We supply construction kits to a large toy manufacturer, who reopens our price every year. The next kit needs a small, radio-driven, four-wheeled rover, built by children from ten years up, to carry miniature parade floats at school shows. It must look like part of the existing building system and use its pieces. Children take it apart afterwards and build something else, so everything they join must come apart by hand. The controller also has to serve the kit's other models, with its own screen and keys.

The rover drives on classroom floors and stage ramps. Wide curves are enough; it need not turn on the spot. Between shows it must be ready again within minutes, even away from a mains socket. The float is pinned on top.

We have a moulding hall, a tool room and an assembly line, with regular suppliers of castings, turned parts, pressings, wire goods, rubber, printed packaging, electronics and small motors.

| Need | Target or limit |
|---|---|
| Volume | 100,000 kits a year |
| Payload | 0.3 kg on a flat deck of at least 75 x 50 mm |
| Size, length x width x height | at most 300 x 190 x 100 mm |
| Mass, ready to run | at most 750 g |
| Speed with payload, fresh to nearly spent supply | 0.4 to 0.9 m/s |
| Ramp with payload | 1 in 10 |
| Floor clearance | at least 5 mm |
| Supply | 9 V; 2 h at an average of 6 W |
| Building system | 8 mm grid, 4.9 mm pin holes, 4.8 mm cross axles |
| Controller connections | three motors, four sensors (six-contact plugs, offset latch), one USB type B |
| Force to part any child-made joint | at most 60 N |
| Safety | IEC 62115 |
| Factory cost, without energy source | at most 40 euro |

**Design reasoning**

**What the float asks of the wheels**

Rover and float are taken at 0.62 + 0.3 = 0.92 kg, or 9.0 N. On the 1 in 10 ramp, with a rolling resistance of 0.05, the pull is 9.0 x (0.10 + 0.05) = 1.35 N. At a 40.8 mm wheel radius and two driven wheels that is 28 N mm each. Two harsher cases size the parts: half the weight landing on one wheel (4.5 N), and a child holding a driven wheel still.

**The controller as chassis**

| Choice | Taken | Set aside, and why |
|---|---|---|
| Frame | controller housing is the main cross member, beams pinned to its sides | a ladder frame under it: more beams, mass and cost for stiffness the housing already has |
| Controller attitude | face down, battery lid as deck | face up: the float hides the screen anyway, and cells are changed from below |
| Steering | two motors, one per driven wheel | one drive and one steering motor: still two motors, plus differential, pivots and linkage |
| Idlers | two separate stub axles | one through axle: both idlers would have to turn at one speed in a curve |
| Energy | six lithium AA cells | rechargeable pack: adds a charger and its cost, and needs mains between shows |

Each side of the controller has ten pin holes. A 15-hole rail, a 9-hole beam and an 11-hole beam lie on three rows, 8 mm apart. A double-bent beam carries the idler.

The motors lie lengthwise. Their drums are 40 mm wide. Wholly outside the rails, whose outer faces stand 43.9 mm from the middle, they would put the tyres 191 mm apart overall. They therefore reach under the rails, with the motor's middle at 52 mm, and the width is 2 x (52 + 24 + 7.5) = 167 mm.

**A wheel between floor and height limit**

The ribbed drum reaches 34 mm below the hub axis. With 5 mm of clearance the tyre must exceed 78 mm, and the height limit keeps it below 100 mm. At 81.6 mm the clearance is 6.8 mm. The wheelbase is 23 grid steps, 184 mm, which leaves a bay between the idlers for the motor plugs and cable slack.

**48:1 inside the motor case**

An 8,200 rpm can motor needs about 170 rpm at the hub: 8,200 / 48 x 256 mm / 60 = 0.73 m/s. A 24:1 train would give 1.46 m/s, over the limit. The stages are 10-30-40, 9-27, 10-20 and 10-13-20 teeth.

A worm would save gears but waste torque. At 0.55 A, less 0.06 A of idling current, the motor gives 0.49 x 10.2 = 5.0 N mm. Through spur gears passing about 70 % that is 5.0 x 48 x 0.7 = 0.17 N m at the hub, about six times the ramp's need. The bridge holds the current to 1.5 A, which limits a held wheel to about 0.5 N m.

The last mesh then carries 500 / 9 = 56 N. On teeth 4.3 mm wide at module 0.9, with a form factor of about 0.335, the roots see about 43 MPa; acetal yields near 65. Modules rise from 0.4 at the motor to 0.9 at the hub.

The hub's 8.3 mm sleeve runs in plain bores of the case halves. With 4.5 N at the wheel, 24 mm out, the outer bore takes about 13 N, and the gear of a held wheel adds about 30 N. Together that is 1.2 MPa, so ball bearings aren't needed.

**Joints that children undo**

Friction pins have slotted ends with lips that click into counterbores. Axles are gripped by cross holes 0.04 mm smaller over the tips.

The motor sits half a hole off the grid, so its three hangers stand 4.2 mm clear of the rail. Two of the pins between them enter the rail only half way, and the third enters its hanger only half way; there they hold by friction. Two 12-step axles join the left and right drive beams, and their grip keeps the motors from spreading.

**Materials and processes at 100,000 kits**

| Pieces | Material | Process and what it asks |
|---|---|---|
| Controller shells, lid, end caps, motor cases, carrier | ABS | injection moulding; draft, even walls, slides for side holes |
| Beams, rims, hub discs, bushes, joiner | ABS | injection moulding; pockets between holes |
| Pins, axles, most gears | acetal | injection moulding; pins and axles parted lengthwise |
| First idler gear | PA6 | injection moulding; teeth moulded 0.04 mm further in, since nylon swells in room air |
| Tyre; window; keypad | TPE; polycarbonate; silicone | moulding |
| Battery contacts | 301 spring steel, 0.3 mm | progressive stamping |
| Circuit boards | FR4 | etched and populated |

Milled or cast metal beams would add mass and a cost per piece that moulding avoids. The 40 euro aim also settles plastic gears and plain bearings.

Bought in: can motors, optical forks, display, speaker, connectors, cables, screws and 2 mm steel dowels.

**Power and wiring**

Six lithium AA cells in series give 9 V. Plus and minus signs are sunk into each cradle, and a step keeps a reversed cell off the plus contact, for IEC 62115. Two flat six-core cables run from the motor tails to the controller's end. Each carries motor current and the signals of an encoder that counts wheel movement. Inside, leads end in plugs, so boards and motors can be exchanged; only the battery leads are soldered to their contacts.

**Building and servicing**

1. The factory lays the gears on dowels in the back case, adds the carrier with can and encoder, closes the case and presses on the hub discs.
2. It fits window, keys and boards into the face shell and closes it with four screws.
3. The child pins beams to the controller, adds the idler beams with their cross tie, then hangs the motors with the two long axles between them.
4. Cables, axles and wheels come last.

Cells are changed from above by a hand latch. A float that spans the lid must come off first. No mains is needed, but whether minutes are enough has to be timed.

**Check against the brief**

| Target | Verdict |
|---|---|
| Volume | not shown: every made piece suits volume tooling, but cavities, cycle times and assembly hours have to be worked out |
| Payload and deck | deck met: a lid of 88 x 60 mm, with twelve pin holes beside it; the 3 N also pass through the half-entered hanger pins: to be tested |
| Size | met: 265.6 x 167 x 84.3 mm |
| Mass | 620 g by adding up estimates; to be weighed |
| Speed | upper limit to be tested with payload on fresh lithium cells: 0.73 m/s free at 9 V, but 0.73 x 10.8 / 9 = 0.88 m/s at their 1.8 V each, so a motor slightly faster than its nominal 8,200 rpm could pass 0.9 m/s, and the bridges must then cap its voltage; about 0.45 m/s is estimated on the ramp at 6 V, so the lower limit with nearly spent cells is to be tested |
| Ramp | torque met; needs a tyre grip of about 0.3, to be tested |
| Clearance | met: 6.8 mm under the drum ribs |
| Supply | 9 V met; 2 h to be tested: 12 Wh is needed, and six alkaline cells hold about 18 Wh nominally, but at 1 W each they give only about half of that, 9 / 6 = 1.5 h. The lithium AA cells give about 4 Wh each at 1 W: 6 x 4 / 6 = 4 h. They cost the user more, and a 2 h run and, to IEC 62115, their heating in a short circuit have to be tested before release |
| Building system | met: 8 mm pitch, 4.9 mm holes, 4.78 mm axles |
| Connections | met: three motor ports, four sensor ports, one USB |
| Radio drive | module not in the model yet, though the 3.3 V supply allows for it; range and stopping on a lost link to be tested |
| Hand force | estimated at 20 N for each pin and up to 45 N for axles; to be tested. An idler beam pulled straight off its four lipped pins takes 4 x 20 = 80 N, plus the grip of its axle pin: a miss unless it can be prised off pin by pin: work out that force, or use fewer pins |
| IEC 62115 | to be tested |
| Cost | not costed: parts, tooling and assembly have to be added up before release; served by moulded plastic, AA cells, plain bearings and the housing as frame |

Weak spots I accept, save the one marked open:

- The idlers scrub sideways, so curves are wide.
- Screen and keys face the floor, and there is no separate stop button.
- The half-entered pins depend on friction and on the cross ties.
- A driven wheel held by hand at full current may twist its acetal axle for good: 500 x 1.84 / 16 mm⁴ gives about 57 MPa of shear, and acetal yields near 65 / √3 = 37.5 MPa. On the floor the tyre slips long before that. For the held wheel this stays open: the bridges' limit must come down from 1.5 A to about 0.9 A, which gives 33 MPa.
- The idler stubs stand out past their tyres, by 10 mm on one side and 6 mm on the other.
- The hub's bearing play lets a driven wheel tilt by up to about 1 degree.

design.py (build123d, millimetres) builds the pieces and their assembly, and ends with product, the parts list, where each made piece names the folder of its shop programs. Its other words: bodies: what moves as one, the first standing still; joins: how the copies of a body hold; joints: a tree, each at 0 in the pose drawn; couples: gears, screws, belts and cables; rolls: how it runs on the floor; cables: drawn only; order: each copy with the way it comes from, and how far; show: about six seconds of the product at work; along: threaded on before the wire is fixed; carries: the load of its use; yearly: how many are made in a year; spec: the ratings, loads, sizes and flows of such a product; drives: what moves each axis; tools: tool points with their payload. Part 1 of 3:

FILE: design.py
"""Four-wheeled brick-built rover: a face-down controller, two servo motors and a pinned frame of beams."""
import functools
import math

from build123d import *


U = 8  # hole pitch
DRAFT = 0.6
SLOPE = math.tan(math.radians(DRAFT))
BEAM_W, BEAM_T = 7.4, 7.8
BORE, BORE_LEAD, CBORE_FLOOR, CBORE = 4.9, 1, 6.2, 6.26
CBORE_DEPTH = 0.6  # 0.8 leaves too deep a thin rim to fill
EYE = 7.05  # the ring round a hole
POCKET_W, POCKET_DEPTH = 5.3, 3.2  # hourglass pockets between the holes
AXLE_D, AXLE_ARM = 4.78, 1.84
CROSS_D, CROSS_ARM = 4.74, 1.86  # a cross hole at its tightest: it grips the axle's tips and drives it by the flanks
END_GAP = 0.1  # each end of a piece stays this far inside the grid
CROSS_LEAD, CROSS_LEAD_ANGLE, NOSE_L, NOSE_ANGLE = 0.4, 35, 0.8, 25  # a cross hole's mouth and an axle's end taper all round
PIN_D, PIN_BORE = 4.8, 3.2  # free in BORE
RIB_D, RIB_R, TIP_RIBS, MIDDLE_RIBS = 5, 0.8, (3.6, 6.8), (2.6, 6.4)  # only four thin ribs on the sprung walls rub in a hole
LIP_D, LIP_R, LIP_L = 5.5, 2.35, 0.75  # two crescent lips, each bent in by 0.3: about 15 N to push in, 20 N to pull out
COLLAR_D, COLLAR_L = 6, 2 * CBORE_DEPTH + END_GAP
GATE_FLAT = LIP_D / 2  # a flat on the collar keeps the gate's scar off the counterbore
SLOT_W, SLOT_L, MIDDLE_SLOT = 1.2, 6.4, (1.2, 7.8)
BUSH_D, BUSH_WAIST, BUSH_FLANGE = 7.4, 6.7, 1.2
BENT_HOLES = [(k * U, 0) for k in range(1, 7)] + [(8 * U, -2 * U), (8 * U, -3 * U)]
BENT_CROSSES = [(0, 0), (8 * U, -4 * U)]

# ---- Wheel
TYRE_R, TYRE_W, BLOCKS, NOTCH_ANGLE = 40.8, 15, 24, 6.4
RIM_R, RIM_W, RIM_LIP_R, RIM_RIDGE_R = 30.8, 13.6, 28.4, 26.5
SEAT_R, SEAT_Z = 29.5, 5.7  # the tyre's bead seat between the flanges
BEAD_R = 28.85  # the toe of the tyre's bead, 2 % under its seat
SPOKES, SPOKE_HOLE_R, WHEEL_HUB_R, SPOKE_RIB, SPOKE_RECESS = 6, 3 * U, 5.8, 1.1, 2

# ---- Servo motor: X from the hub to the tail, Y up, Z along the shafts, with the screw heads on +Z
CASE_WALL, SEAM = 1.3, 0.1
NECK_R, NECK_Z, NECK_END = 11.85, 7.2, 45.5
SHOULDER_R, SHOULDER_Z, SHOULDER_TOP, SHOULDER_EDGE = 10.3, 11.9, 3.5, 1
DRUM, DRUM_R, DRUM_Z = (8 * U, -2 * U), 17.7, 20
DRUM_IN = DRUM_R - CASE_WALL
DRUM_PANEL, DRUM_PANEL_DEPTH = 12, 0.2  # the square field on each end of the drum
CASE_END = 83.5
TOP_LUG = [(k * U, U) for k in (7, 8, 9)]
LOW_LUG = [(k * U, -2 * U) for k in (1, 2, 3)]
TAIL_END, TAIL_TOP, TAIL_STEP, TAIL_BOTTOM, TAIL_Z = 96, -6.5, -19.5, -26.7, 10
COVER_END = TAIL_END - 1.5
BLOCK_X, BLOCK_TOP = 10 * U, 4.2  # the dark block between the top lugs
RIBS_FROM, RIB_STEP, RIBS = 222, 9, 8
CASE_SCREWS = [(13, 8.9), (13, -8.9), (44, 8.8), (73.4, 1.2), (44.9, -17.3)]
CASE_SCREW_SEAT, CASE_SCREW_L = 3.3, 8
CASE_PEGS, CASE_PEG_D, CASE_PEG_L = [(21.5, -9), (55, 0.6)], 2.2, 4.8  # they set the halves to each other before the neck pins enter
JOURNAL_D, JOURNAL_PLAY, THRUST_Z = 8.3, 0.15, 2.75
WELL_R, WELL_FLOOR = (5.2, 10.8), (2.9, 3.85)  # the ring behind each hub disc, in which the tips of its pins go round
HUB_R, HUB_T, HUB_Z = 11.7, 4.3, 7.6
CHEEK_R = (6.1, 9.9)  # the walls of a disc's pin holes run on into the well between these radii
SQUARE_AF, SQUARE_L = 7, 2.4  # the ends of the output gear, on which the discs are pressed
SQUARE_GRIP, SQUARE_NOSE, GATE_ROOM = 0.03, 0.4, 0.4  # the press a side, the tapered end, and the room over it for the gate's scar
HUB_BARB, HUB_BARB_Z, HUB_BARB_ROOM = 0.08, 1.6, 0.15  # a barb round each square locks behind the disc's throat, so that pulled pins leave the disc on
HUB_RECESS_R, HUB_RECESS_W = 4.1, 1.6
HUB_POCKET_AT, HUB_POCKET_R = 7.6, 2.1  # between the pin holes, from behind
# Spur train, 48:1: (module, teeth, profile shift, addendum); at 0.5 N m no root is bent by more than 43 MPa
PINION, IDLER, ENCODER = (0.4, 10, 0.4, 0.9), (0.4, 30, -0.3, 1.05), (0.4, 32, -0.3, 1.05)
WHEEL_1, PINION_1 = (0.4, 40, 0.1, 1.05), (0.6, 9, 0.45, 0.85)
WHEEL_2, PINION_2 = (0.6, 27, -0.35, 1.05), (0.8, 10, 0.35, 0.9)
WHEEL_3, PINION_3 = (0.8, 20, -0.15, 1), (0.9, 10, 0.25, 0.95)
LAST_IDLER, OUTPUT = (0.9, 13, 0.15, 0.95), (0.9, 20, -0.05, 0.95)
DEDENDUM, ROOT_ROUND, BACKLASH = 1.25, 0.3, 0.1  # in modules
IDLER_SWELL = 0.1  # in modules: the nylon idler's teeth are moulded this far in, and swell to size in room air
GEAR_1_AT, GEAR_2_Y, ENCODER_ANGLE = (46.3, -6.8), -0.3, -10
FIRST_LAYER, LOW_LAYER, MID_LAYER, TOP_LAYER = (-9.5, -6.8), (-5.6, -3), (-2.6, 1.7), (2, 5.6)
GEAR_PIN, GEAR_BORE, GEAR_HUB_R, END_PLAY, LEAD_IN = 2, 2.1, 1.9, 0.12, 0.3
GEAR_HUB, FIRST_HUB = (MID_LAYER[0], 3.2), (-8.2, 3.2)  # the gears' bores: the case's bosses reach into the gears up to them
GEAR_PIN_L, LONG_PIN_L, PIN_SPARE = 12, 20, 0.5  # ISO 2338 pins are up to 0.5 longer or shorter
SEAT_SLOT = 0.2
NECK_PIN_Z, LONG_PIN_Z, IDLER_PIN_Z, ENCODER_PIN_Z = -6.2, -10.9, -16.4, -3.9  # the floors that they are pressed down to
PLATE, PLATE_R = (-4.6, -3.1), DRUM_IN - 0.3  # the carrier's plate
CAN_D, CAN_L, CAN_SCREW_R, SHAFT_D, SHAFT_FLAT = 30, 19.5, 11, 2, 0.5  # a D shaft, 1.5 over its flat
CAN_BOSS_D, CAN_BOSS_PLAY = 6, 0.04  # the can's bearing boss centres it in the carrier
PINION_LAYER, PINION_BORE = (FIRST_LAYER[0] - 0.5, PLATE[0] - 0.1), 1.97  # the flat carries the torque, so the fit is light
CAN_TABS, CAN_TAB_H = [((9, 11), 3), ((9, 10.4), -3)], 1.6  # plus and minus, unequal so that their plug goes on one way
WINDOWS, WINDOW_R = 12, (3.3, 4.9)
DISC = (-9.2, -8.2)  # the encoder wheel's disc
SENSOR_X, SENSOR_Y, SENSOR_Z, SENSOR_T = (57, 77.2), -8.8, (-18.4, -3.3), 1.2  # encoder board
SENSOR_TAB = (67.6, 74.4)  # where it enters the plate
LEAD_AT = (66.5, -15)  # X and Z of the socket for the encoder's lead
WIRE_SLOT_Y, WIRE_SLOT_Z = (-17, -10.4), 5.6  # the pigtails' way from the socket into the drum
LEAD_WAY_R, LEAD_WAY_ANGLE, LEAD_RUN = 4.8, 8, (78.2, -11.1)  # the plate's opening for the encoder's plug, and where its lead passes the wheel
GUARD_Y, GUARD_GAP = (-14.5, -11.8), 0.4  # the rib between that lead and the wheel's teeth
LEAD_SOCKET_W, LEAD_SOCKET_H, LEAD_PLUG_H = 2.9, 4.25, 6.3  # JST SH, 1 mm pitch
FORK_X, FORK_W, FORK_L, FORK_H, FORK_GAP = 75.4, 3.2, 7, 6.7, 2

# ---- Six-contact modular socket and plug (6P6C, offset latch): the mouth lies at x = 0 and faces +X
SOCKET_L, SOCKET_W, SOCKET_H = 13, 12.4, 13.2
PLUG_L, PLUG_W, PLUG_H, PLUG_IN, PLUG_Z = 13.5, 9.65, 6.6, 10.5, 5.5
LATCH_OFFSET = 1.5
GROOVE_X, GROOVE_W, GROOVE_DEPTH = -5.6, 1.7, 0.7  # the mounting grooves of the motor's socket
SOCKET_PEGS, SOCKET_PEG_HOLE = [(-5, -5.08), (-5, 5.08)], 2.3  # they locate a board's socket and take the plug's push
USB_L, USB_W, USB_H = 16.5, 12.1, 11  # USB type B, right-angle
USB_LEGS = [(-10.3, -6), (-10.3, 6)]  # the legs of its shell, in holes like the pegs'

# ---- Controller: the origin is the middle of its face, Z toward the battery lid
FACE_X, END_X, SIDE_Y, CORNER_R, SHELL_WALL = 47.5, 55.5, 35, 8, 1.5
SEAM_Z, DECK_Z, TOP_Z = 19, 23, 40
ROW_Z, LUG_R, LUG_Y, LUG_IN = 4.5, 3.9, 4.5 * U - END_GAP, 3.5 * U + END_GAP + CBORE_DEPTH
SIDE_HOLES = [(s * x * U, ROW_Z + z * U) for s in (-1, 1) for x, z in ((4, 0), (3, 0), (2, 0), (2, 1), (2, 2))]
COLUMN_X, COLUMN_TOP = 2 * U + LUG_R, ROW_Z + 2 * U + LUG_R
BOX_X, BOX_Y, RIM_Z = 45.6, 31.3, 39.7
PANEL_X, PANEL_Y = 15.7, 34.8
BAY_X, BAY_Y, BAY_WALL, BAY_FLOOR = 43.8, 27, 1.15, (22, 23.4)  # for six IEC FR6 cells
LID_X, LID_Y, LID_T, LID_PLAY = 44.1, 29.8, 1.5, 0.2
BEAD_L, BEAD_Y, TAB_X, TAB_W = 73, 7.5, 12, 3.6
THUMB_X, NOTCH_X, NOTCH_Z = 6, 7.7, 34.5  # the latch's thumb tab and its notch in the far panel
LATCH_X, LATCH_T, LATCH_Y, LATCH_BEND, LATCH_GAP = 11.5, 1.1, 32.7, (30.55, 29), 1.2  # a U spring that opens with 7 N
BARB, BARB_Z = 0.85, 38.25
TOP_HOLES = [(sx * 6 * U, sy * k * U) for sx in (-1, 1) for sy in (-1, 1) for k in (1, 2, 3)]
CELL_PITCH, CELL_D, CELL_L = 14.6, 14.3, 50.3
CELL_XS = [(k - 2.5) * CELL_PITCH for k in range(6)]
CELL_WAYS = (-1, 1) * 3  # the side toward which each plus pole points
CELL_Z = BAY_FLOOR[1] + CELL_D / 2
BRIDGES = [(-2 * CELL_PITCH, -1), (0, -1), (2 * CELL_PITCH, -1), (-CELL_PITCH, 1), (CELL_PITCH, 1)]  # (x, side)
GUIDES = [(k * CELL_PITCH, side) for side, ks in ((-1, (-3, -1, 1, 3)), (1, (-3, -2, 0, 2, 3))) for k in ks]  # T ribs that part the contacts and hold their edges
GUIDE_STEM, GUIDE_W, GUIDE_GROOVE, GUIDE_LIP, GUIDE_TOP = 1.2, 3.4, 0.45, 0.75, 37
STEP_Y, STEP_W, STEP_H = 24, 9, 3.6  # a step before each plus leaf: only a cell's pip reaches over it
LEAF_STOP_Y, LEAF_STOP_Z = 26, 29.6  # a rib behind each minus leaf keeps it from being overbent
POLE_MARK, POLE_MARK_Y = (4.4, 1.2), 5  # the plus and minus signs in each cradle (IEC 62115)
STRIP_T, STRIP_TOP, LEAF_ROOT, LEAF_W, LEAF_L, LEAF_BEND_R = 0.3, 38.2, 35.5, 5.6, 6.9, 1.5
LEAF_ANGLE, LEAF_FREE = 13, 8  # as fitted, and its preload: cells of 49.2 to 50.5 are pressed with 1.3 to 5 N
LEAF_SLIT, HEEL_W = 0.6, 3.1  # a heel beside each leaf slides down behind a guide
LEG_IN, LEG_OUT, LEG_BARB, LEG_TIP = 0.5, 1.6, 0.35, 18.6
LEG_MID = (LEG_IN + LEG_OUT) / 2
TERMINAL_LEAF = LEG_OUT + LEAF_SLIT + LEAF_W / 2
TERMINAL_X = CELL_XS[-1] - TERMINAL_LEAF  # the forks of the two terminals
SHELL_SCREWS, BOSS_R = [(-37.6, -21), (-37.6, 21), (37.6, -15), (37.6, 10.5)], 2.2  # uneven, so that board and shell fit one way only
SHELL_SCREW_SEAT, PILOT = 19.9, 1.75
CAP_PEGS, CAP_EAR_Z, CAP_PEG_D = (44.3, 30.6), 16.8, 2
BATTERY_AT, BATTERY_SOCKET, BATTERY_PLUG_OUT = (28.6, 19.6), (8, 7, 2), 3.5  # Molex Pico-Lock socket on the board's back, its mouth toward -Y
RESET_AT = TOP_HOLES[-1]  # the reset button lies under this pin hole
INPUT_YS, OUTPUT_YS, USB_Y = (-20.4, -6.8, 6.8, 20.4), (-20.6, -7.8, 5), 19.6
PORT_X = END_X - SHELL_WALL - 0.5
BOARD_X, BOARD_Y, BOARD_Z, BOARD_T = 53.5, 27.8, 15.2, 1.6
PANEL_BOARD_X, PANEL_BOARD_Y, PANEL_BOARD_Z, PANEL_BOARD_T = (-34, 35), 27.3, 7, 1.2
PANEL_SCREWS = [(x, way * y) for x, y in ((-30.5, 14), (1, 22.8), (31.5, 24.5)) for way in (-1, 1)]
SCREEN_X, SCREEN_L, SCREEN_W = 20.5, 27, 41.6  # screen and keys face the floor
WINDOW_FLANGE, WINDOW_PLAY = 1.1, 0.4  # the window stands this clear of the glass
WINDOW_LEG_X, WINDOW_LEG_Y = (8, 28.6), (22.2, 23.5)  # two legs lead a push on the window past the glass into the board
LCD_X, LCD_W = (5, 35), 43.6
LCD_PINS = [(10 + 2.54 * k, 21) for k in range(7)] + [(10 + 2.54 * k, -21) for k in (0, 6)]  # seven signals and two that only hold
FACE_LINE_W, FACE_LINE_DEPTH, FACE_PANEL_X, FACE_PANEL = 0.8, 0.2, -35, 10  # the groove from the screen to the keys, and the square field beyond them
KEY_X, KEY_SIZE, BACK_KEY_X, BACK_KEY_L, ARROW_Y, ARROW_L = -10, 10.5, -22.5, 6.5, 9, 10
KEYS = [(KEY_X, 0), (BACK_KEY_X, 0), (KEY_X, -ARROW_Y - 3.6), (KEY_X, ARROW_Y + 3.6)]
KEY_PROUD, KEY_GAP, SWITCH_H = 1.5, 0.3, 1.5
SPEAKER_AT, SPEAKER_D, SPEAKER_H = (-8.8, 18.6), 16, 3.5  # stuck to the back of the display board after reflow
SPEAKER_SOCKET_AT = (-22, -2)  # it lies with its mouth toward +Y
HEADER_AT, HEADER_PINS, HEADER_PITCH = (1.5, 0), 6, 2.54
SOUND_SLOTS, SOUND_SLOT_Z, SOUND_SLOT_L = [(k - 2) * 3.8 for k in range(5)], 9.2, 11  # they run on beside the speaker, between the boards

# ---- The rover
AXLE_Z = TYRE_R
LOW_Z, MID_Z, RAIL_Z = (AXLE_Z + k * U for k in (1, 2, 3))
FACE_Z = LOW_Z - ROW_Z
DRIVE_X, IDLER_X, TIE_X = -11 * U, 12 * U, 10 * U
RAIL_Y, BENT_Y, MOTOR_Y = 5 * U, 6 * U, 6.5 * U
HANGER_XS = [DRIVE_X + x for x, _ in TOP_LUG]
SIDES = (-1, 1)  # near, far
DRIVE_ANGLE, IDLER_ANGLE = {-1: 62, 1: 114}, {-1: 87, 1: 87}
IDLER_AXLE_IN = {-1: 34, 1: 30}  # where each stub's inner end stands
DRIVE_AXLE_IN = 43.5

UP = (Align.CENTER, Align.CENTER, Align.MIN)


def polar(r, angle, centre=(0, 0)):
    return (centre[0] + r * math.cos(math.radians(angle)), centre[1] + r * math.sin(math.radians(angle)))


def bearing(a, b):
    return math.degrees(math.atan2(b[1] - a[1], b[0] - a[0]))


def centres(a, b):
    """The centre distance of two gears."""
    return a[0] * ((a[1] + b[1]) / 2 + a[2] + b[2])


def between(a, to_a, b, to_b):
    """The point at these distances from a and b, left of the line from a to b."""
    d = math.dist(a, b)
    return polar(to_a, bearing(a, b) + math.degrees(math.acos((to_a**2 + d**2 - to_b**2) / (2 * to_a * d))), a)


IDLER_AT = between(DRUM, centres(PINION, IDLER), GEAR_1_AT, centres(IDLER, WHEEL_1))
ENCODER_AT = polar(centres(PINION, ENCODER), ENCODER_ANGLE, DRUM)
GEAR_2_AT = (GEAR_1_AT[0] - math.sqrt(centres(PINION_1, WHEEL_2) ** 2 - (GEAR_2_Y - GEAR_1_AT[1]) ** 2), GEAR_2_Y)
LAST_IDLER_AT = (centres(LAST_IDLER, OUTPUT), 0)
GEAR_3_AT = between(LAST_IDLER_AT, centres(PINION_3, LAST_IDLER), GEAR_2_AT, centres(PINION_2, WHEEL_3))
NECK_PINS = [LAST_IDLER_AT, GEAR_3_AT, GEAR_2_AT]
CAN_SCREWS = [polar(CAN_SCREW_R, angle, DRUM) for angle in (90, 270)]
PORT_PLACES = [Rot(0, 0, turn) * Pos(PORT_X, y, BOARD_Z) * Rot(180, 0, 0) for turn, ys in ((0, OUTPUT_YS), (180, INPUT_YS)) for y in ys]
TAIL_SOCKET_Y = TAIL_TOP - 3.5  # the socket's base; its latch side looks down


# ---------------------------------------------------------------- sketches and features that many pieces share
def outline(*points, radius=0):
    with BuildSketch(mode=Mode.PRIVATE) as sketch:
        Polygon(*points, align=None)
        if radius:
            fillet(sketch.vertices(), radius)
    return sketch.sketch


def rect(x0, x1, y0, y1, radius=0):
    x0, x1 = sorted((x0, x1))
    y0, y1 = sorted((y0, y1))
    return outline((x0, y0), (x1, y0), (x1, y1), (x0, y1), radius=radius)


def disc(r, at=(0, 0)):
    with BuildSketch(mode=Mode.PRIVATE) as sketch:
        with Locations(at):
            Circle(r)
    return sketch.sketch


def turned(*points):
    """A closed half section (radius, z), ready to revolve about Z."""
    return Plane.XZ * outline(*points)


def drafted(sketch, z0, z1, angle=DRAFT, edge=0):
    """A sketch drawn from z0 to z1, narrowing toward z1, where its edge may be rounded."""
    with BuildPart(mode=Mode.PRIVATE) as body:
        extrude(sketch, amount=abs(z1 - z0), dir=(0, 0, 1))
        if angle:
            draft(body.faces().filter_by(Plane.XY, reverse=True), Plane.XY, angle)
        if edge:
            fillet(body.faces().filter_by(Plane.XY).sort_by(Axis.Z)[-1].edges(), edge)
    return Pos(0, 0, z0) * (body.part if z1 > z0 else body.part.mirror(Plane.XY))


def post(r, at, z0, z1, angle=DRAFT):
    """A round boss or core pin of radius r at z0, narrowing toward z1."""
    with BuildPart(mode=Mode.PRIVATE) as body:
        revolve(turned((0, z0), (r, z0), (r - abs(z1 - z0) * math.tan(math.radians(angle)), z1), (0, z1)))
    return Pos(*at) * body.part


def block(x, y, z):
    return drafted(rect(*x, *y), *z, angle=0)


def cross(d, arm):
    """The section of a cross axle, or of its hole."""
    with BuildSketch(mode=Mode.PRIVATE) as section:
        Rectangle(2 * d, arm)
        Rectangle(arm, 2 * d)
        Circle(d / 2, mode=Mode.INTERSECT)
        fillet([v for v in section.vertices() if math.hypot(v.X, v.Y) < arm], 0.3)
    return section.sketch


@functools.cache
def cross_socket(mouth, bottom):
    """A cross hole along Z that flares at its mouth and is tightest at its bottom."""
    wider, flare = 2 * abs(mouth - bottom) * SLOPE, 2 * CROSS_LEAD * math.tan(math.radians(CROSS_LEAD_ANGLE))
    throat = mouth + math.copysign(CROSS_LEAD + 0.1, bottom - mouth)
    with BuildPart(mode=Mode.PRIVATE) as hole:
        add(drafted(cross(CROSS_D + wider, CROSS_ARM + wider), mouth, bottom))
        add(drafted(cross(CROSS_D + wider + flare, CROSS_ARM + wider + flare), mouth, throat, CROSS_LEAD_ANGLE))
    return hole.part


def cross_hole(z0, z1):
    """A cross hole right through, cored from both ends."""
    return [cross_socket(z0, (z0 + z1) / 2), cross_socket(z1, (z0 + z1) / 2)]


@functools.cache
def pin_hole():
    """A pin hole along Z with its two counterbores."""
    face, floor = BEAM_T / 2, BEAM_T / 2 - CBORE_DEPTH
    upper = [(BORE / 2 + (floor - BORE_LEAD) * SLOPE, floor - BORE_LEAD), (BORE / 2 + 0.1, floor), (CBORE_FLOOR / 2, floor), (CBORE / 2, face), (0, face)]
    with BuildPart(mode=Mode.PRIVATE) as hole:
        revolve(turned(*[(r, -z) for r, z in upper[::-1]], (BORE / 2, 0), *upper))
    return hole.part


@functools.cache
def pin_socket(depth):
    """A pin hole cored from one side: its mouth lies at z = 0, and it runs toward -Z."""
    with BuildPart(mode=Mode.PRIVATE) as hole:
        revolve(turned((0, -depth), (BORE / 2, -depth), (BORE / 2 + (depth - CBORE_DEPTH) * SLOPE, -CBORE_DEPTH), (CBORE_FLOOR / 2, -CBORE_DEPTH), (CBORE / 2, 0), (0, 0)))
    return hole.part


@functools.cache
def pocket():
    """The hourglass pocket between two holes, sunk from the face at z = 0."""
    with BuildSketch(mode=Mode.PRIVATE) as shape:
        Rectangle(U / 2 + 1, POCKET_W)
        with Locations((-U / 2, 0), (U / 2, 0)):
            Circle(EYE / 2, mode=Mode.SUBTRACT)
        fillet(shape.vertices(), 0.3)
    return drafted(shape.sketch, 0, -POCKET_DEPTH)


def corner_pocket(hole, *corners):
    """The pocket between a hole's eye and a corner of its lug."""
    with BuildSketch(mode=Mode.PRIVATE) as shape:
        add(outline(*corners))
        add(disc(EYE / 2, hole), mode=Mode.SUBTRACT)
        fillet(shape.vertices(), 0.3)
    return shape.sketch


def seat(r, at, mouth, floor, angle=0):
    """A blind hole for a pin, with a lead-in at its mouth."""
    throat = mouth + math.copysign(LEAD_IN, floor - mouth)
    wide = r + abs(floor - throat) * math.tan(math.radians(angle))
    with BuildPart(mode=Mode.PRIVATE) as hole:
        revolve(turned((0, mouth), (wide + LEAD_IN, mouth), (wide, throat), (r, floor), (0, floor)))
    return Pos(*at) * hole.part


def slot_seat(r, at, toward, mouth, floor, angle=0):
    """A blind slot for a pin, with a lead-in: it takes up the mouldings' scatter along the line toward another seat."""
    wide, shapes = r + abs(floor - mouth) * math.tan(math.radians(angle)), []
    for half in (wide, wide + LEAD_IN):
        with BuildSketch(mode=Mode.PRIVATE) as shape:
            with Locations(at):
                SlotCenterToCenter(SEAT_SLOT, 2 * half, rotation=bearing(at, toward))
        shapes.append(shape.sketch)
    throat = mouth + math.copysign(LEAD_IN + 0.1, floor - mouth)
    return [drafted(shapes[0], mouth, floor, angle), drafted(shapes[1], mouth, throat, angle=45)]


def on_both_faces(places, z=0):
    """Locations on the upper and the lower face of a beam, for places (x, y, angle)."""
    return [Pos(x, y, z) * Rot(0, 0, angle) * Rot(flip, 0, 0) * Pos(0, 0, BEAM_T / 2) for x, y, angle in places for flip in (0, 180)]


# ---------------------------------------------------------------- beams, pins, axles, bushes
def beam(holes):
    """A straight beam along X; its first hole lies at the origin."""
    with BuildPart() as part:
        with BuildSketch():
            with Locations(((holes - 1) * U / 2, 0)):
                SlotCenterToCenter((holes - 1) * U, BEAM_W)
        extrude(amount=BEAM_T / 2, both=True, taper=DRAFT)
        with Locations([(k * U, 0) for k in range(holes)]):
            add(pin_hole(), mode=Mode.SUBTRACT)
        with Locations(on_both_faces([((k + 0.5) * U, 0, 0) for k in range(holes - 1)])):
            add(pocket(), mode=Mode.SUBTRACT)
    return part.part


def make_beam_3():
    return beam(3)


def make_beam_9():
    return beam(9)


def make_beam_11():
    return beam(11)


def make_beam_15():
    return beam(15)


def make_bent_beam():
    """Seven holes along X, a slotted slant of two by two, then three holes down; a cross hole at each end."""
    corner, knee = BENT_HOLES[5], BENT_HOLES[6]
    slant = (7 * U, -U, -45)
    slot = math.dist(corner, knee) - 2 * U
    with BuildPart() as part:
        with BuildSketch() as shape:
            with BuildLine():
                Polyline(BENT_CROSSES[0], corner, knee, BENT_CROSSES[1])
                offset(amount=BEAM_W / 2, kind=Kind.INTERSECTION)
            make_face()
        extrude(amount=BEAM_T / 2, both=True, taper=DRAFT)
        with Locations(BENT_HOLES):
            add(pin_hole(), mode=Mode.SUBTRACT)
        with Locations(BENT_CROSSES):
            add(cross_hole(-BEAM_T / 2, BEAM_T / 2), mode=Mode.SUBTRACT)
        with BuildSketch(mode=Mode.PRIVATE) as opening:
            SlotCenterToCenter(slot, BORE + 0.1)
        with BuildSketch(mode=Mode.PRIVATE) as recess:
            SlotCenterToCenter(slot, CBORE)
        with Locations(on_both_faces([slant])):
            add([drafted(opening.sketch, 0, -BEAM_T / 2), drafted(recess.sketch, 0, -CBORE_DEPTH)], mode=Mode.SUBTRACT)
        places = [((k + 0.5) * U, 0, 0) for k in range(6)] + [(8 * U, -k * U, 90) for k in (2.5, 3.5)]
        places += [(*polar(U / 2, -45, corner), -45), (*polar(U / 2, 135, knee), -45)]
        with Locations(on_both_faces(places)):
            add(pocket(), mode=Mode.SUBTRACT)
        with Locations(on_both_faces([(*at, angle) for at, angle in zip(BENT_CROSSES, (0, 90))])):  # a slit lets each cross hole spring
            add(drafted(rect(1.5, U / 2 + 0.3, -0.55, 0.55, 0.3), 0, -BEAM_T / 2), mode=Mode.SUBTRACT)
    return part.part


def friction_rib(z0, z1):
    with BuildPart(mode=Mode.PRIVATE) as rib:
        revolve(turned((0, z0), (RIB_R - 0.15, z0), (RIB_R, z0 + 0.7), (RIB_R, z1 - 0.5), (RIB_R - 0.15, z1), (0, z1)))
    return rib.part


@functools.cache
def prong(holes):
    """The slotted end of a friction pin, from z = 0 through so many holes. Its lips, ramped on both sides, click into the far counterbore; a second slot lets it spring in the first of two holes."""
    tip, last, rise = holes * U - END_GAP, (holes - 1) * U, (LIP_D - PIN_D) / 2
    foot = tip - LIP_L
    with BuildPart(mode=Mode.PRIVATE) as lip:
        revolve(turned((0, foot - 0.1), (LIP_R - rise - 0.1, foot - 0.1), (LIP_R, foot + rise), (LIP_R - 0.3, tip), (0, tip)))
    with BuildPart(mode=Mode.PRIVATE) as end:
        revolve(turned((0, 0), (PIN_D / 2, 0), (PIN_D / 2, tip - 0.3), (PIN_D / 2 - 0.2, tip), (0, tip)))
        with Locations([(0, way * (LIP_D / 2 - LIP_R)) for way in (-1, 1)]):
            add(lip.part)
        with PolarLocations(RIB_D / 2 - RIB_R, 4, 45):
            add([friction_rib(last + TIP_RIBS[0], last + TIP_RIBS[1])] + [friction_rib(*MIDDLE_RIBS)] * (holes - 1))
        add(post(PIN_BORE / 2, (0, 0), tip, 0), mode=Mode.SUBTRACT)
        with BuildSketch(Plane.YZ):
            for z0, z1 in [(tip - SLOT_L, tip + SLOT_W)] + [MIDDLE_SLOT] * (holes - 1):
                with Locations((0, (z0 + z1) / 2)):
                    SlotOverall(z1 - z0, SLOT_W, rotation=90)
        extrude(amount=LIP_D, both=True, mode=Mode.SUBTRACT)
    return end.part


def beyond_gate_flat():
    return block((-COLLAR_D, COLLAR_D), (GATE_FLAT, COLLAR_D), (-COLLAR_L, COLLAR_L))


def friction_pin(holes):
    """The collar lies at the origin: one hole below it, so many above."""
    with BuildPart() as part:
        Cylinder(COLLAR_D / 2, COLLAR_L)
        Cylinder(PIN_BORE / 2, COLLAR_L, mode=Mode.SUBTRACT)
        add(beyond_gate_flat(), mode=Mode.SUBTRACT)
        add(prong(holes))
        add(prong(1), rotation=(180, 0, 0))
    return part.part


def make_pin():
    return friction_pin(1)


def make_long_pin():
    return friction_pin(2)


def axle_body(z0, z1, noses):
    """A cross axle from z0 to z1; noses: the ends, -1 and 1, that taper."""
    section = cross(AXLE_D, AXLE_ARM)
    low, high = z0 + NOSE_L * (-1 in noses), z1 - NOSE_L * (1 in noses)
    with BuildPart(mode=Mode.PRIVATE) as rod:
        extrude(Plane.XY.offset(low) * section, amount=high - low)
        add([drafted(section, *((low, z0) if way < 0 else (high, z1)), NOSE_ANGLE) for way in noses])
    return rod.part


def make_axle_pin():
    """A cross axle below the origin, a friction pin above."""
    with BuildPart() as part:
        Cylinder(COLLAR_D / 2, COLLAR_L / 2, align=UP)
        add(beyond_gate_flat(), mode=Mode.SUBTRACT)
        add(prong(1))
        add(axle_body(END_GAP - U, 0, [-1]))
    return part.part


def axle(holes):
    with BuildPart() as part:
        add(axle_body(END_GAP, holes * U - END_GAP, [-1, 1]))
    return part.part


def make_axle_2():
    return axle(2)


def make_axle_5():
    return axle(5)


def make_axle_6():
    return axle(6)


def make_axle_7():
    return axle(7)


def make_axle_12():
    return axle(12)


def spool(z0, z1, flange=BUSH_FLANGE):
    """The half section of a bush: two flanges and a waist."""
    r, waist = BUSH_D / 2, BUSH_WAIST / 2
    return turned((0, z0), (r, z0), (r, z0 + flange), (waist, z0 + flange + 0.3), (waist, z1 - flange - 0.3), (r, z1 - flange), (r, z1), (0, z1))


def bush(length, flange):
    with BuildPart() as part:
        revolve(spool(END_GAP, length - END_GAP, flange))
        add(cross_hole(END_GAP, length - END_GAP), mode=Mode.SUBTRACT)
    return part.part


def make_bush():
    return bush(U, BUSH_FLANGE)


def make_half_bush():
    return bush(U / 2, 1)


def make_stop_pin():
    """A bush below the origin, a pin for two holes above."""
    with BuildPart() as part:
        revolve(spool(END_GAP - U, -END_GAP))
        with PolarLocations(BUSH_D / 2 + 1.3, 4, 45):  # scallops in the inner flange
            add(post(1.6, (0, 0), -2 * BUSH_FLANGE, 0, angle=0), mode=Mode.SUBTRACT)
        with Locations((0, 0, -END_GAP)):
            Cylinder(COLLAR_D / 2, COLLAR_L / 2 + END_GAP, align=UP)
        add(prong(2))
        add(cross_socket(END_GAP - U, -END_GAP), mode=Mode.SUBTRACT)
    return part.part


def make_joiner():
    """A ribbed sleeve for two axle ends, which stop on a ridge in its middle."""
    half, r, waist = U - END_GAP, BUSH_D / 2, BUSH_WAIST / 2
    grooves = [p for z in (-4, 0, 4) for p in ((r, z - 1.2), (waist, z - 0.8), (waist, z + 0.8), (r, z + 1.2))]
    with BuildPart() as part:
        revolve(turned((0, -half), (r, -half), *grooves, (r, half), (0, half)))
        with BuildSketch():
            Rectangle(BUSH_D + 1, 1.4)
            Rectangle(1.4, BUSH_D + 1)
            Circle(r, mode=Mode.INTERSECT)
        extrude(amount=half, both=True)
        for way in (-1, 1):
            add([cross_socket(way * half, way * NOSE_L), drafted(cross(CROSS_D, CROSS_ARM), way * NOSE_L, 0, NOSE_ANGLE)], mode=Mode.SUBTRACT)
    return part.part


# ---------------------------------------------------------------- wheel
def both_sides(points):
    """A half section (radius, z) completed by its mirror image; it starts and ends on z = 0."""
    return turned(*points, *[(r, -z) for r, z in points[-2:0:-1]])


def make_rim():
    """Six pairs of spokes, one pair on +X, each ending in a pin hole."""
    side, face = RIM_W / 2, BEAM_T / 2
    root = polar(9, 180 / SPOKES)
    with BuildPart() as part:
        with BuildSketch(mode=Mode.PRIVATE) as star:
            with PolarLocations(0, SPOKES):
                add(outline((0, 0), (root[0], -root[1]), (SPOKE_HOLE_R, -3.4), (SPOKE_HOLE_R, 3.4), root))
        add([drafted(star.sketch, 0, way * face) for way in (-1, 1)])
        with PolarLocations(SPOKE_HOLE_R, SPOKES):
            add([post(BEAM_W / 2 + 0.1, (0, 0), 0, way * face) for way in (-1, 1)])
            add([drafted(rect(0, RIM_LIP_R - SPOKE_HOLE_R - 0.9, -3.2, 3.2), 0, way * (face - SPOKE_RECESS)) for way in (-1, 1)])
        with BuildSketch(mode=Mode.PRIVATE) as recess:
            add(outline((4.6, -2), (root[0] + 0.2, SPOKE_RIB - root[1]), (SPOKE_HOLE_R, SPOKE_RIB - 3.4), (SPOKE_HOLE_R, 3.4 - SPOKE_RIB), (root[0] + 0.2, root[1] - SPOKE_RIB), (4.6, 2)))
            add([disc(WHEEL_HUB_R), disc(BEAM_W / 2 + 0.05, (SPOKE_HOLE_R, 0))], mode=Mode.SUBTRACT)
        slot = outline((8.6, -2.1), (19.4, -1.1), (19.4, 1.1), (8.6, 2.1), radius=0.4)
        with PolarLocations(0, SPOKES):
            for way in (-1, 1):
                add(drafted(recess.sketch, way * face, way * (face - SPOKE_RECESS)), mode=Mode.SUBTRACT)
                add(drafted(slot, way * face, 0), mode=Mode.SUBTRACT)
        revolve(both_sides([(RIM_RIDGE_R, 0), (RIM_RIDGE_R + 0.1, 1), (RIM_LIP_R, side), (RIM_R, side), (RIM_R, SEAT_Z + 0.1), (SEAT_R, SEAT_Z), (SEAT_R, 3.4), (RIM_LIP_R, 1), (RIM_LIP_R, 0)]))
        with PolarLocations(SPOKE_HOLE_R, SPOKES):
            add(pin_hole(), mode=Mode.SUBTRACT)
        add(cross_hole(-face, face), mode=Mode.SUBTRACT)
        with BuildSketch(mode=Mode.PRIVATE) as relief:  # the arcs let the cross hole spring
            SlotArc(Edge.make_three_point_arc(polar(3.95, 35), polar(3.95, 90), polar(3.95, 145)), 1.1)
        with PolarLocations(0, 2):
            for way in (-1, 1):
                add([drafted(relief.sketch, way * face, 0), drafted(rect(1.5, 3.8, -0.5, 0.5, 0.3), way * face, 0)], mode=Mode.SUBTRACT)
    return part.part


def tyre_room():
    """The hollow of the tyre, open toward the rim."""
    return both_sides([(BEAD_R - 1, 0), (BEAD_R - 1, 3.6), (RIM_R + 0.5, 3.8), (33, 5), (35, 4.8), (36.6, 3.4), (37.2, 0)])


def make_tyre():
    """A hollow tyre with two staggered rows of blocks."""
    side = TYRE_W / 2
    with BuildPart() as part:
        revolve(both_sides([(BEAD_R, 0), (BEAD_R, SEAT_Z - 1.7), (SEAT_R - 0.03, SEAT_Z - 1), (SEAT_R - 0.03, SEAT_Z - 0.05), (RIM_R + 0.05, SEAT_Z + 0.05), (RIM_R + 0.05, RIM_W / 2), (33, side), (35.5, side - 0.1), (39.3, 6.2), (40.4, 4.4), (TYRE_R, 2.2), (TYRE_R, 0)]))
        revolve(tyre_room(), mode=Mode.SUBTRACT)
        with BuildPart(mode=Mode.PRIVATE) as notch:
            revolve(turned((39.5, 0), (TYRE_R + 1, 0), (TYRE_R + 1, side + 1), (34.2, side + 1), (38.9, 4.4)), revolution_arc=NOTCH_ANGLE)
        with PolarLocations(0, BLOCKS):
            add([notch.part, Rot(0, 0, 180 / BLOCKS + NOTCH_ANGLE) * Rot(180, 0, 0) * notch.part], mode=Mode.SUBTRACT)
    return part.part


# ---------------------------------------------------------------- servo motor
def neck_outline(inset=0):
    r, slant = NECK_R - inset, NECK_END + NECK_R - inset * math.sqrt(2)
    with BuildSketch(mode=Mode.PRIVATE) as shape:
        add([disc(r), outline((0, -r), (slant, -r), (slant, 0), (slant - r, r), (0, r))])
        fillet([v for v in shape.vertices() if v.Y > r - 0.1 and v.X > U], 3 - inset)
    return shape.sketch


def shoulder_outline(inset=0):
    """Round the first gear, down the slant to the drum, and back along the top."""
    small, large, top, end = SHOULDER_R - inset, DRUM_R - inset, SHOULDER_TOP - inset, CASE_END - inset
    slant = bearing(GEAR_1_AT, DRUM) + 270 - math.degrees(math.asin((large - small) / math.dist(GEAR_1_AT, DRUM)))
    with BuildSketch(mode=Mode.PRIVATE) as shape:
        with BuildLine():
            ThreePointArc(polar(small, 90, GEAR_1_AT), polar(small, 160, GEAR_1_AT), polar(small, slant, GEAR_1_AT))
            Line(polar(small, slant, GEAR_1_AT), polar(large, slant, DRUM))
            ThreePointArc(polar(large, slant, DRUM), polar(large, 290, DRUM), polar(large, 0, DRUM))
            Polyline(polar(large, 0, DRUM), (end, TAIL_TOP), (end, -1 - inset / 3), (end - 3.2 + inset / 4, top), polar(small, 90, GEAR_1_AT))
        make_face()
    return shape.sketch


def cover_outline(play=0):
    """The pale cover over the tail."""
    with BuildSketch(mode=Mode.PRIVATE) as shape:
        add(rect(DRUM[0] + 14, COVER_END + play, TAIL_STEP - play, TAIL_TOP + 5 * play))
        fillet(shape.vertices().group_by(Axis.X)[-1].sort_by(Axis.Y)[0], 3 + play)
    return shape.sketch


def lug_outline(holes, foot, tip, toe):
    """Three holes in a row that stand on the line y = foot, round at one end; the other slopes from tip to toe."""
    (x, y), r = holes[0], BEAM_W / 2
    edge, back = y + math.copysign(r, y - foot), x + math.copysign(r, x - holes[-1][0])
    corners = [(back, foot), (toe, foot), (tip, edge), (back, edge)]
    with BuildSketch(mode=Mode.PRIVATE) as shape:
        add(outline(*corners))
        fillet([v for v in shape.vertices() if abs(v.Y - edge) < 0.1], r - 0.1)
    return shape.sketch


def top_lug():
    return lug_outline(TOP_LUG, SHOULDER_TOP - SHOULDER_EDGE - 0.1, TOP_LUG[-1][0] + 2.3, CASE_END - 2.6)


def top_lug_pockets():
    """Under the lug's slope, and in its square corner."""
    (x0, _), (x1, y), foot = TOP_LUG[0], TOP_LUG[-1], SHOULDER_TOP + 0.5
    return [corner_pocket((x1, y), (x1 + 1.2, foot), (x1 + 6.5, foot), (x1 + 2.4, y + 1.8)), corner_pocket((x0, y), (x0 - 2.8, foot), (x0 - 0.4, foot), (x0 - 2.8, y - 0.6))]


def ribbed_sector(play=0):
    """Where the carrier shows between the case halves: under the drum, and on to the tail."""
    start = RIBS_FROM - 4 * play
    return outline(DRUM, polar(40, start, DRUM), (TAIL_END + 5, -45), (TAIL_END + 5, TAIL_STEP), (DRUM[0] + 8, TAIL_STEP))


def socket_key(play=0):
    """The rib of each case half that passes through the carrier into the socket's groove and takes the cable's pull."""
    x, half = TAIL_END + GROOVE_X, GROOVE_W / 2 - 0.2 + play
    return rect(x - half, x + half, TAIL_SOCKET_Y - 8 - play, TAIL_SOCKET_Y - 1.5 + play)


def case_room():
    """The hollow of a case half, and the notches that the carrier fills."""
    return [drafted(neck_outline(CASE_WALL), 0, NECK_Z - CASE_WALL),
            drafted(shoulder_outline(CASE_WALL), 0, SHOULDER_Z - CASE_WALL),
            post(DRUM_IN - 0.05, DRUM, 0, DRUM_Z - CASE_WALL),
            drafted(ribbed_sector(SEAM), 0, TAIL_Z + SEAM / 2),
            drafted(rect(DRUM[0], TAIL_END + 5, TAIL_STEP - 5, TAIL_TOP - CASE_WALL), 0, TAIL_Z - CASE_WALL),
            drafted(rect(BLOCK_X - U / 2 - SEAM, BLOCK_X + U / 2 + SEAM, TAIL_TOP - 3, BLOCK_TOP + 1), 0, U / 2 + SEAM)]


@functools.cache
def case_half():
    """What the two halves share, on +Z of the seam."""
    lug_z, bore = U, (JOURNAL_D + JOURNAL_PLAY) / 2
    with BuildPart(mode=Mode.PRIVATE) as half:
        add(drafted(neck_outline(), 0, NECK_Z, edge=0.5))
        add(drafted(shoulder_outline(), 0, SHOULDER_Z, edge=SHOULDER_EDGE))
        add(drafted(disc(DRUM_R - 0.25, DRUM), SHOULDER_Z - SHOULDER_EDGE - 0.2, DRUM_Z, angle=1, edge=1.1))
        add(drafted(Pos(*DRUM) * rect(-DRUM_PANEL / 2, DRUM_PANEL / 2, -DRUM_PANEL / 2, DRUM_PANEL / 2), DRUM_Z, DRUM_Z - DRUM_PANEL_DEPTH, angle=10), mode=Mode.SUBTRACT)
        with BuildPart(mode=Mode.PRIVATE) as cover:
            add(drafted(cover_outline(), 0, TAIL_Z))
            fillet(cover.edges().filter_by(Axis.X).group_by(Axis.Z)[-1].sort_by(Axis.Y)[-1], 1.8)
        add(cover.part)
        add(drafted(top_lug(), lug_z - BEAM_T / 2, SHOULDER_Z))
        add(case_room(), mode=Mode.SUBTRACT)
        add(drafted(socket_key(), TAIL_Z - 1, SOCKET_W / 2 - GROOVE_DEPTH + 0.1))
        with Locations([(x, y, lug_z) for x, y in TOP_LUG]):
            add(pin_hole(), mode=Mode.SUBTRACT)
        with Locations(on_both_faces([(x + U / 2, y, 0) for x, y in TOP_LUG[:2]], lug_z)):
            add(pocket(), mode=Mode.SUBTRACT)
        for shape, depth in zip(top_lug_pockets(), (POCKET_DEPTH, 1.2)):
            add([drafted(shape, lug_z + way * BEAM_T / 2, lug_z + way * (BEAM_T / 2 - depth)) for way in (-1, 1)], mode=Mode.SUBTRACT)
        # the hub's bearing, with its thrust ring and the well round it
        add(drafted(disc(WELL_R[1] + 1) & neck_outline(CASE_WALL / 2), NECK_Z - 1, WELL_FLOOR[0]))
        add(post(WELL_R[0] + 0.5, (0, 0), WELL_FLOOR[0], THRUST_Z))
        revolve(turned((WELL_R[0], WELL_FLOOR[1]), (WELL_R[1], WELL_FLOOR[1]), (WELL_R[1] + 0.04, NECK_Z), (WELL_R[0] - 0.04, NECK_Z)), mode=Mode.SUBTRACT)
        add(seat(bore, (0, 0), THRUST_Z, NECK_Z, DRAFT), mode=Mode.SUBTRACT)
    return half.part


def case_face(at):
    """The height of the case's side over a screw."""
    return NECK_Z if at[1] > SHOULDER_TOP or at[0] < GEAR_1_AT[0] - SHOULDER_R else SHOULDER_Z


def low_lug():
    return lug_outline(LOW_LUG[::-1], -NECK_R - SEAM, LOW_LUG[0][0] - 2.3, 0.5)


def make_front_case():
    """The half with the screw heads and the lower lug; the gears' pins slide into its bosses: one round seat, and three short slots that lie across the teeth's force."""
    (x, y), foot = LOW_LUG[0], -NECK_R - 0.9
    toe = corner_pocket((x, y), (x - 1, foot), (x - 5.8, foot), (x - 2.8, y - 1.4))
    pin_top, loose = NECK_PIN_Z + GEAR_PIN_L + PIN_SPARE, GEAR_PIN / 2 + 0.02
    with BuildPart() as part:
        add(case_half())
        add([drafted(low_lug(), 0, way * BEAM_T / 2) for way in (-1, 1)])
        add(drafted(rect(1, LOW_LUG[-1][0] + BEAM_W / 2, -NECK_R - 0.4, -NECK_R + 0.5), 0, BEAM_T / 2))
        with Locations(LOW_LUG):
            add(pin_hole(), mode=Mode.SUBTRACT)
        with Locations(on_both_faces([(x + U / 2, y, 0) for x, y in LOW_LUG[:2]])):
            add(pocket(), mode=Mode.SUBTRACT)
        add([drafted(toe, way * BEAM_T / 2, way * (BEAM_T / 2 - POCKET_DEPTH)) for way in (-1, 1)], mode=Mode.SUBTRACT)
        add(post(GEAR_HUB_R, LAST_IDLER_AT, NECK_Z - 1, MID_LAYER[1] + END_PLAY))
        add(seat(loose, LAST_IDLER_AT, MID_LAYER[1] + END_PLAY, pin_top + 0.05), mode=Mode.SUBTRACT)
        for at in (GEAR_3_AT, GEAR_2_AT):
            add(post(GEAR_HUB_R + SEAT_SLOT / 2, at, NECK_Z - 1, GEAR_HUB[1] + END_PLAY))
            add(slot_seat(loose, at, LAST_IDLER_AT, GEAR_HUB[1] + END_PLAY, pin_top + 0.05), mode=Mode.SUBTRACT)
        add(post(GEAR_HUB_R + 0.25, GEAR_1_AT, SHOULDER_Z - 1, FIRST_HUB[1] + END_PLAY))
        add(slot_seat(loose, GEAR_1_AT, LAST_IDLER_AT, FIRST_HUB[1] + END_PLAY, LONG_PIN_Z + LONG_PIN_L + PIN_SPARE + 0.3, DRAFT), mode=Mode.SUBTRACT)
        for at in CASE_PEGS:
            add([post(GEAR_HUB_R - 0.2, at, case_face(at) - 1, 0), post(CASE_PEG_D / 2, at, 0, 0.8 - CASE_PEG_L)])
            add(post(CASE_PEG_D / 2 - 0.05, at, 0.8 - CASE_PEG_L, -CASE_PEG_L, angle=30))
        for at in CASE_SCREWS:
            top = case_face(at)
            add([post(2.7, at, top - 1, CASE_SCREW_SEAT - 1.2), post(1.9, at, CASE_SCREW_SEAT, 0)])
            add([post(1.75, at, top, CASE_SCREW_SEAT), post(0.92, at, CASE_SCREW_SEAT, 0)], mode=Mode.SUBTRACT)
    return part.part

def make_back_case():
    """The half that takes the screws' threads; five pins are pressed into it, and the whole train is laid on them in plain sight. It lies on -Z of the seam."""
    floor, tight = CASE_WALL - 0.3 - DRUM_Z, GEAR_PIN / 2 - 0.015
    pins = [(at, 1 - NECK_Z, GEAR_HUB[0], NECK_PIN_Z) for at in NECK_PINS]
    pins += [(GEAR_1_AT, 1 - SHOULDER_Z, FIRST_HUB[0], LONG_PIN_Z), (IDLER_AT, floor, FIRST_LAYER[0], IDLER_PIN_Z)]
    with BuildPart() as part:
        add(case_half().mirror(Plane.XY))
        for at, foot, face, bottom in pins:
            add(post(GEAR_HUB_R + 0.1, at, foot, face - END_PLAY))
            add(seat(tight, at, face - END_PLAY, bottom), mode=Mode.SUBTRACT)
        add(post(GEAR_HUB_R + 0.25, ENCODER_AT, floor, DISC[0] - END_PLAY))
        add(seat(GEAR_PIN / 2 + 0.12, ENCODER_AT, DISC[0] - END_PLAY, ENCODER_PIN_Z - GEAR_PIN_L - PIN_SPARE - 0.3, DRAFT), mode=Mode.SUBTRACT)
        add([post(0.65, at, IDLER_PIN_Z, CASE_WALL - DRUM_Z) for at in (IDLER_AT, ENCODER_AT)], mode=Mode.SUBTRACT)  # cored under the pins, so that the drum doesn't sink
        for way in (-1, 1):  # a slot with a lead-in for the encoder board's edge
            y = SENSOR_Y + SENSOR_T / 2 + way * (SENSOR_T / 2 + 0.7)
            rib = rect(SENSOR_X[0] + 1, SENSOR_X[0] + 5.5, y - 0.55, y + 0.55)
            add([drafted(rib, floor, SENSOR_Z[0] + 1.2, angle=0), drafted(rib, SENSOR_Z[0] + 1.2, SENSOR_Z[0] + 1.7, angle=30)])
        for at, longer in zip(CASE_PEGS, (0, 0.15)):  # the second socket is a short slot
            add(post(GEAR_HUB_R + 0.55, at, 1 - case_face(at), 0))
            r = CASE_PEG_D / 2 + 0.03
            socket = Pos(*at) * Rot(0, 0, bearing(*CASE_PEGS)) * (rect(-r - longer, r + longer, -r, r, r - 0.1) if longer else disc(r))
            add([drafted(socket, 0, CASE_WALL - case_face(at)), post(r + LEAD_IN, at, 0, -LEAD_IN - 0.1, angle=45)], mode=Mode.SUBTRACT)
        for at in CASE_SCREWS:
            add(post(1.95, at, 1 - case_face(at), 0))
            add(post(0.68, at, 0, 1.1 - NECK_Z), mode=Mode.SUBTRACT)
    return part.part


def tail_pocket():
    """The room of the socket and of its wires, which a side core forms."""
    play, back = 0.1, TAIL_END - SOCKET_L
    along_x = Rot(0, 90, 0)
    mouth = rect(-SOCKET_W / 2 - play, SOCKET_W / 2 + play, TAIL_SOCKET_Y - SOCKET_H - play, TAIL_SOCKET_Y + play)
    return [along_x * drafted(mouth, TAIL_END, back), along_x * drafted(rect(-WIRE_SLOT_Z, WIRE_SLOT_Z, *WIRE_SLOT_Y), back, DRUM[0] + 15)]


def block_hole():
    return Pos(BLOCK_X, BLOCK_TOP) * Rot(-90, 0, 0) * pin_socket(U)


def lead_way():
    return disc(LEAD_WAY_R, polar(PLATE_R, LEAD_WAY_ANGLE, DRUM)) & disc(PLATE_R, DRUM)


def lead_guard():
    """A rib on the carrier's wall: the encoder's lead is laid behind it, and the fork then shuts it in."""
    with BuildSketch(mode=Mode.PRIVATE) as shape:
        add(rect(FORK_X + FORK_W / 2 + GUARD_GAP, TAIL_END, *GUARD_Y))
        add(disc(PLATE_R + 0.2, DRUM), mode=Mode.INTERSECT)
        add(disc(tip_radius(ENCODER) + GUARD_GAP, ENCODER_AT), mode=Mode.SUBTRACT)
    return shape.sketch


def make_carrier():
    """The dark middle of the motor: the can's plate, the ribbed edge, the socket's tail and the block between the lugs."""
    with BuildPart() as part:
        with BuildSketch(mode=Mode.PRIVATE) as edge:
            add(disc(DRUM_R - 0.3, DRUM))
            with Locations(DRUM):
                with PolarLocations(DRUM_R - 0.3, RIBS, RIBS_FROM + RIB_STEP / 2, RIBS * RIB_STEP):
                    Rectangle(1.2, 1.4)
            add(rect(DRUM[0] + 9.5, DRUM[0] + DRUM_R - 0.5, DRUM[1] - 15.6, TAIL_STEP - 1, 1.5))
            add(rect(DRUM[0] + 12, TAIL_END, TAIL_BOTTOM, TAIL_STEP))
            add(ribbed_sector(), mode=Mode.INTERSECT)
            add(rect(DRUM[0] + 12, TAIL_END, TAIL_STEP - 1, TAIL_TOP - CASE_WALL))
            add(cover_outline(SEAM), mode=Mode.SUBTRACT)
            add(rect(DRUM[0], DRUM[0] + 14, TAIL_STEP - SEAM, 0), mode=Mode.SUBTRACT)
        for way in (-1, 1):
            add(drafted(edge.sketch, 0, way * TAIL_Z))
            add(drafted(rect(DRUM[0] + 13, TAIL_END - 0.5, TAIL_STEP - 3, TAIL_TOP - CASE_WALL - 0.2), 0, way * (TAIL_Z - CASE_WALL - SEAM)))
            add(drafted(rect(BLOCK_X - U / 2 + SEAM, BLOCK_X + U / 2 - SEAM, TAIL_TOP - 3, BLOCK_TOP, 0.8), 0, way * (U / 2 - SEAM)))
        add([post(PLATE_R, DRUM, PLATE[1], TAIL_Z, angle=-DRAFT), post(PLATE_R, DRUM, PLATE[0], -TAIL_Z, angle=-DRAFT)], mode=Mode.SUBTRACT)
        add([post(PLATE_R, DRUM, *PLATE, angle=0), drafted(lead_guard(), -WIRE_SLOT_Z, -TAIL_Z)])
        with BuildSketch(Plane.XY.offset(PLATE[0])):
            add([disc(4.2, GEAR_1_AT), *[disc(1.1, at) for at in CAN_SCREWS]])
            add(lead_way())
            add(rect(SENSOR_TAB[0] - 0.1, SENSOR_TAB[1] + 0.1, SENSOR_Y + 0.02, SENSOR_Y + SENSOR_T - 0.02))
        extrude(amount=PLATE[1] - PLATE[0], mode=Mode.SUBTRACT)
        add(seat((CAN_BOSS_D + CAN_BOSS_PLAY) / 2, DRUM, PLATE[1], PLATE[0]), mode=Mode.SUBTRACT)
        face = FIRST_LAYER[1] + END_PLAY  # the idler's pin dowels the carrier; the encoder's is pressed into it
        add([post(GEAR_HUB_R + 0.1, at, PLATE[0], face) for at in (IDLER_AT, ENCODER_AT)])
        add([seat(GEAR_PIN / 2 + 0.03, IDLER_AT, face, IDLER_PIN_Z + GEAR_PIN_L + PIN_SPARE), seat(GEAR_PIN / 2 - 0.015, ENCODER_AT, face, ENCODER_PIN_Z)], mode=Mode.SUBTRACT)
        add([post(1.3, polar(20, 317, DRUM), way * TAIL_Z, way) for way in (-1, 1)], mode=Mode.SUBTRACT)
        add([drafted(socket_key(0.25), way * TAIL_Z, way * (SOCKET_W / 2 - 1)) for way in (-1, 1)], mode=Mode.SUBTRACT)
        add([*tail_pocket(), block_hole()], mode=Mode.SUBTRACT)
    return part.part


def teeth(module, count, shift, addendum):
    """An involute spur gear, 20 degrees, with fully round roots and a tooth on +X; the backlash is shared with its mate."""
    pressure, pitch = math.radians(20), module * count / 2
    base, tip, root = pitch * math.cos(pressure), pitch + module * (addendum + shift), pitch - module * (DEDENDUM - shift)
    involute = lambda a: math.tan(a) - a
    thick = (math.pi / 2 + 2 * shift * math.tan(pressure) - BACKLASH / 2) / count + involute(pressure)
    half = lambda r: math.degrees(thick - involute(math.acos(min(base / r, 1))))
    foot = max(base, root + ROOT_ROUND * module)
    flank = [foot, foot + 0.45 * (tip - foot), tip]
    edges = []
    for k in range(count):
        at = 360 * k / count
        for way in (-1, 1):
            edges.append(Edge.make_three_point_arc(*[polar(r, at + way * half(r)) for r in flank]))
        edges.append(Edge.make_line(polar(tip, at - half(tip)), polar(tip, at + half(tip))))
        edges.append(Edge.make_three_point_arc(polar(foot, at + half(foot)), polar(root, at + 180 / count), polar(foot, at + 360 / count - half(foot))))
    return Face(Wire(edges))


def toothed(gear, layer):
    return drafted(teeth(*gear), *layer, angle=0)


def tip_radius(gear):
    return gear[0] * (gear[1] / 2 + gear[2] + gear[3])


def dish(gear, inner, face, floor):
    """The ring that thins a wheel to its web."""
    rim = gear[0] * (gear[1] / 2 - DEDENDUM + gear[2]) - max(1.1, 2.2 * gear[0])
    with BuildPart(mode=Mode.PRIVATE) as ring:
        revolve(turned((inner, face), (rim, face), (rim - 0.2, floor), (inner + 0.2, floor)))
    return ring.part


def gear_bore(z0, z1):
    """Cored from both ends, with a lead-in at each."""
    return [seat(GEAR_BORE / 2, (0, 0), end, (z0 + z1) / 2, DRAFT) for end in (z0, z1)]


def boss_room(face, hub_end):
    """Where a boss of the case reaches into a gear."""
    return post(GEAR_HUB_R + 0.3, (0, 0), face, hub_end)


def make_pinion():
    """Pressed on the motor's D shaft, up to the end of the flat; its teeth are chamfered where they slide into mesh."""
    (z0, z1), tip = PINION_LAYER, tip_radius(PINION)
    with BuildPart() as part:
        add(toothed(PINION, PINION_LAYER))
        revolve(turned((tip - 0.6, z0), (tip + 0.3, z0), (tip + 0.3, z0 + 0.7)), mode=Mode.SUBTRACT)
        with BuildSketch(Plane.XY.offset(z0)):
            Circle(PINION_BORE / 2)
            add(rect(SHAFT_FLAT, SHAFT_D, -SHAFT_D, SHAFT_D), mode=Mode.SUBTRACT)
        extrude(amount=z1 - z0, mode=Mode.SUBTRACT)
        add(post(PINION_BORE / 2 + 0.2, (0, 0), z1, z1 - LEAD_IN - 0.1, angle=35) & block((-SHAFT_D, SHAFT_FLAT + 0.2), (-SHAFT_D, SHAFT_D), PINION_LAYER), mode=Mode.SUBTRACT)
    return part.part


def make_idler_gear():
    module, count, shift, addendum = IDLER
    with BuildPart() as part:
        add(toothed((module, count, shift - IDLER_SWELL, addendum), FIRST_LAYER))
        add([dish(IDLER, GEAR_HUB_R + 0.2, FIRST_LAYER[0], FIRST_LAYER[0] + 1.3), *gear_bore(*FIRST_LAYER)], mode=Mode.SUBTRACT)
    return part.part


def make_encoder_wheel():
    """Twelve windows; it turns 15 times for each turn of the hub."""
    with BuildPart() as part:
        add([toothed(ENCODER, DISC), post(GEAR_HUB_R + 0.1, (0, 0), DISC[0], FIRST_LAYER[1])])
        quarter = 90 / WINDOWS
        window = outline(polar(WINDOW_R[0], -quarter), polar(WINDOW_R[1], -quarter), polar(WINDOW_R[1], quarter), polar(WINDOW_R[0], quarter))
        with PolarLocations(0, WINDOWS):
            add(drafted(window, *DISC, angle=0), mode=Mode.SUBTRACT)
        add(gear_bore(DISC[0], FIRST_LAYER[1]), mode=Mode.SUBTRACT)
    return part.part


def make_first_gear():
    """40 and 9 teeth; its shank passes beside the can."""
    top = LOW_LAYER[1] + 0.2
    with BuildPart() as part:
        add([toothed(WHEEL_1, FIRST_LAYER), toothed(PINION_1, (FIRST_LAYER[1], top)), post(GEAR_HUB_R + 0.2, (0, 0), top, FIRST_HUB[1])])
        add([dish(WHEEL_1, tip_radius(PINION_1), FIRST_LAYER[0], FIRST_LAYER[0] + 1.2), boss_room(FIRST_LAYER[0], FIRST_HUB[0]), *gear_bore(*FIRST_HUB)], mode=Mode.SUBTRACT)
    return part.part
